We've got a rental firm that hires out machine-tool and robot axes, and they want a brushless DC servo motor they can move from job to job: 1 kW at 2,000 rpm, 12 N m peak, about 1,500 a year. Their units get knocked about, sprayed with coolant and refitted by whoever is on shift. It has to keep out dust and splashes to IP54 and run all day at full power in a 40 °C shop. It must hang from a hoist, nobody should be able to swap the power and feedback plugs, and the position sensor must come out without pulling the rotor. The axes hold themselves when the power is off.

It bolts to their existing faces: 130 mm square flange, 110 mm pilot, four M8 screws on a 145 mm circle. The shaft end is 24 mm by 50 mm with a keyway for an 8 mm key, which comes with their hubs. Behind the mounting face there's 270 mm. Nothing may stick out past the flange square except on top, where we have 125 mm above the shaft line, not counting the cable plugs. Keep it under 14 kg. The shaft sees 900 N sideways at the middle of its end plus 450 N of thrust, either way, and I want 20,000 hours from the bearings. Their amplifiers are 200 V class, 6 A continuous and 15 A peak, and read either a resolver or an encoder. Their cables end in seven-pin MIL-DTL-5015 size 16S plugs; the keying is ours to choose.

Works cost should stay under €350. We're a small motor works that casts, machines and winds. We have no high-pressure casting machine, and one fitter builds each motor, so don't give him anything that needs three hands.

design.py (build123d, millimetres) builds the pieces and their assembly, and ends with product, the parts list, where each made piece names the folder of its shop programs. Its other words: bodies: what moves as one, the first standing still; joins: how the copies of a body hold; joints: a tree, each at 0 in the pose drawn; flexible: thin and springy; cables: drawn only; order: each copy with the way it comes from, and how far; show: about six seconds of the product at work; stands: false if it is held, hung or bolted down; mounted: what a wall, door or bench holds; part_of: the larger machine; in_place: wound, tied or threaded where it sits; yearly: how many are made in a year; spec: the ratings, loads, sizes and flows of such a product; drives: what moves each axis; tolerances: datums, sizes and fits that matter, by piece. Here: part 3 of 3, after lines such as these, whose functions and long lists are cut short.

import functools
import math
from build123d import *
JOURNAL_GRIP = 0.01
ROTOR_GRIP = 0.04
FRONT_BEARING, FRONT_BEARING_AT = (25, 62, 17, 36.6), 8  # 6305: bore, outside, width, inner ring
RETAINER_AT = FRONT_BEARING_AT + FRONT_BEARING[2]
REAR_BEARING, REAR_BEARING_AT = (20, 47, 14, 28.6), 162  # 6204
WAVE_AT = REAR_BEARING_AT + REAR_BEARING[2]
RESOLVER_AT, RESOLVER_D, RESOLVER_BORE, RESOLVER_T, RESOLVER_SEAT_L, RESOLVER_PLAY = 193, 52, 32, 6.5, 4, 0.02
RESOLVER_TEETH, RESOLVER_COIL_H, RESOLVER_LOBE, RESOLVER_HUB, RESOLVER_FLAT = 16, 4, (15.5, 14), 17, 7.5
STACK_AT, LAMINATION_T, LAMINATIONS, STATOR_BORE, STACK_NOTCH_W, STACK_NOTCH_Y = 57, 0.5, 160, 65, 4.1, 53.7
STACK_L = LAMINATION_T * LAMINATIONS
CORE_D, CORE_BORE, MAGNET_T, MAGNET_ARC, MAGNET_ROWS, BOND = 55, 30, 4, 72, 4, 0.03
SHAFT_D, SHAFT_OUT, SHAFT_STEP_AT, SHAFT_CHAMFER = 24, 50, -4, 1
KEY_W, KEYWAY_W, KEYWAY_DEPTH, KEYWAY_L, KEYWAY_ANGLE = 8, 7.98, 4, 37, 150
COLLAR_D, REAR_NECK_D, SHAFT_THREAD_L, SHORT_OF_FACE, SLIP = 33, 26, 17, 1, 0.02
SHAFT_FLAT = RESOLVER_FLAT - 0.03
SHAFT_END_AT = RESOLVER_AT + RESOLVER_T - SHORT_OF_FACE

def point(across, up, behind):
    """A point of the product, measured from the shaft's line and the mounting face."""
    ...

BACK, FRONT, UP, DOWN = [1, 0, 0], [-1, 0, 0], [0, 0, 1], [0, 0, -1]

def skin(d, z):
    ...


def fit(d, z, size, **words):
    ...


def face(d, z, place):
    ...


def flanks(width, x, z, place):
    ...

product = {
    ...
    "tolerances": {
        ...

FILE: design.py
        "Shaft": {"general": "ISO 2768-mK", "datums": [skin(COLLAR_D - 4, RETAINER_AT), skin(FRONT_BEARING[0] + JOURNAL_GRIP, FRONT_BEARING_AT + 2)], "features": [
            fit(SHAFT_D, -SHAFT_OUT / 2, "h6", position=0.02, ra=0.8), fit(FRONT_BEARING[0] + JOURNAL_GRIP, FRONT_BEARING_AT + 2, "js5", ra=0.4),
            fit(CORE_BORE + ROTOR_GRIP, STACK_AT + STACK_L / 2, "js6"), fit(REAR_BEARING[0] + JOURNAL_GRIP, WAVE_AT - 3, "js5", position=0.02, ra=0.4),
            fit(RESOLVER_HUB - SLIP, RESOLVER_AT + 2, "js5", position=0.02), {"at": [SHAFT_FLAT, 0, RESOLVER_AT + 2], "place": 0.025},
            face(REAR_NECK_D - 3, REAR_BEARING_AT, 0.03), face(RESOLVER_HUB - 4, SHAFT_END_AT, 0.1),
            # The band is each milled flank's place to the axis. One finishing pass cuts both, and a slot gauge checks the width between them, 8 N9
            *flanks(KEYWAY_W, (SHAFT_D - KEYWAY_DEPTH) / 2, -SHAFT_OUT + KEYWAY_L / 2, 0.025),
            *flanks(KEYWAY_W, (CORE_BORE - KEYWAY_DEPTH) / 2, STACK_AT + STACK_L / 2, 0.025)]},
    },
    "show": [{"move": {"shaft": 1080}, "seconds": 2.5}, {"move": {"shaft": 990}, "seconds": 0.7}, {"move": {"shaft": 900}, "seconds": 0.7},
             {"move": {"shaft": 0}, "seconds": 2.1}],
    "spec": {
        "grams": 12700,
        "volts": 200, "watts": 1000, "ip": 54, "rpm": 2000,
        "mates": [["Front bracket-1", "PCD 145"]],
        "loads": [{"on": "Shaft-1", "newtons": 900, "way": DOWN, "at": point(0, 0, -SHAFT_OUT / 2)},
                  {"on": "Shaft-1", "newtons": 450, "way": BACK, "at": point(0, 0, -SHAFT_OUT)},
                  {"joint": "shaft", "newton_metres": 12}],
    },
}
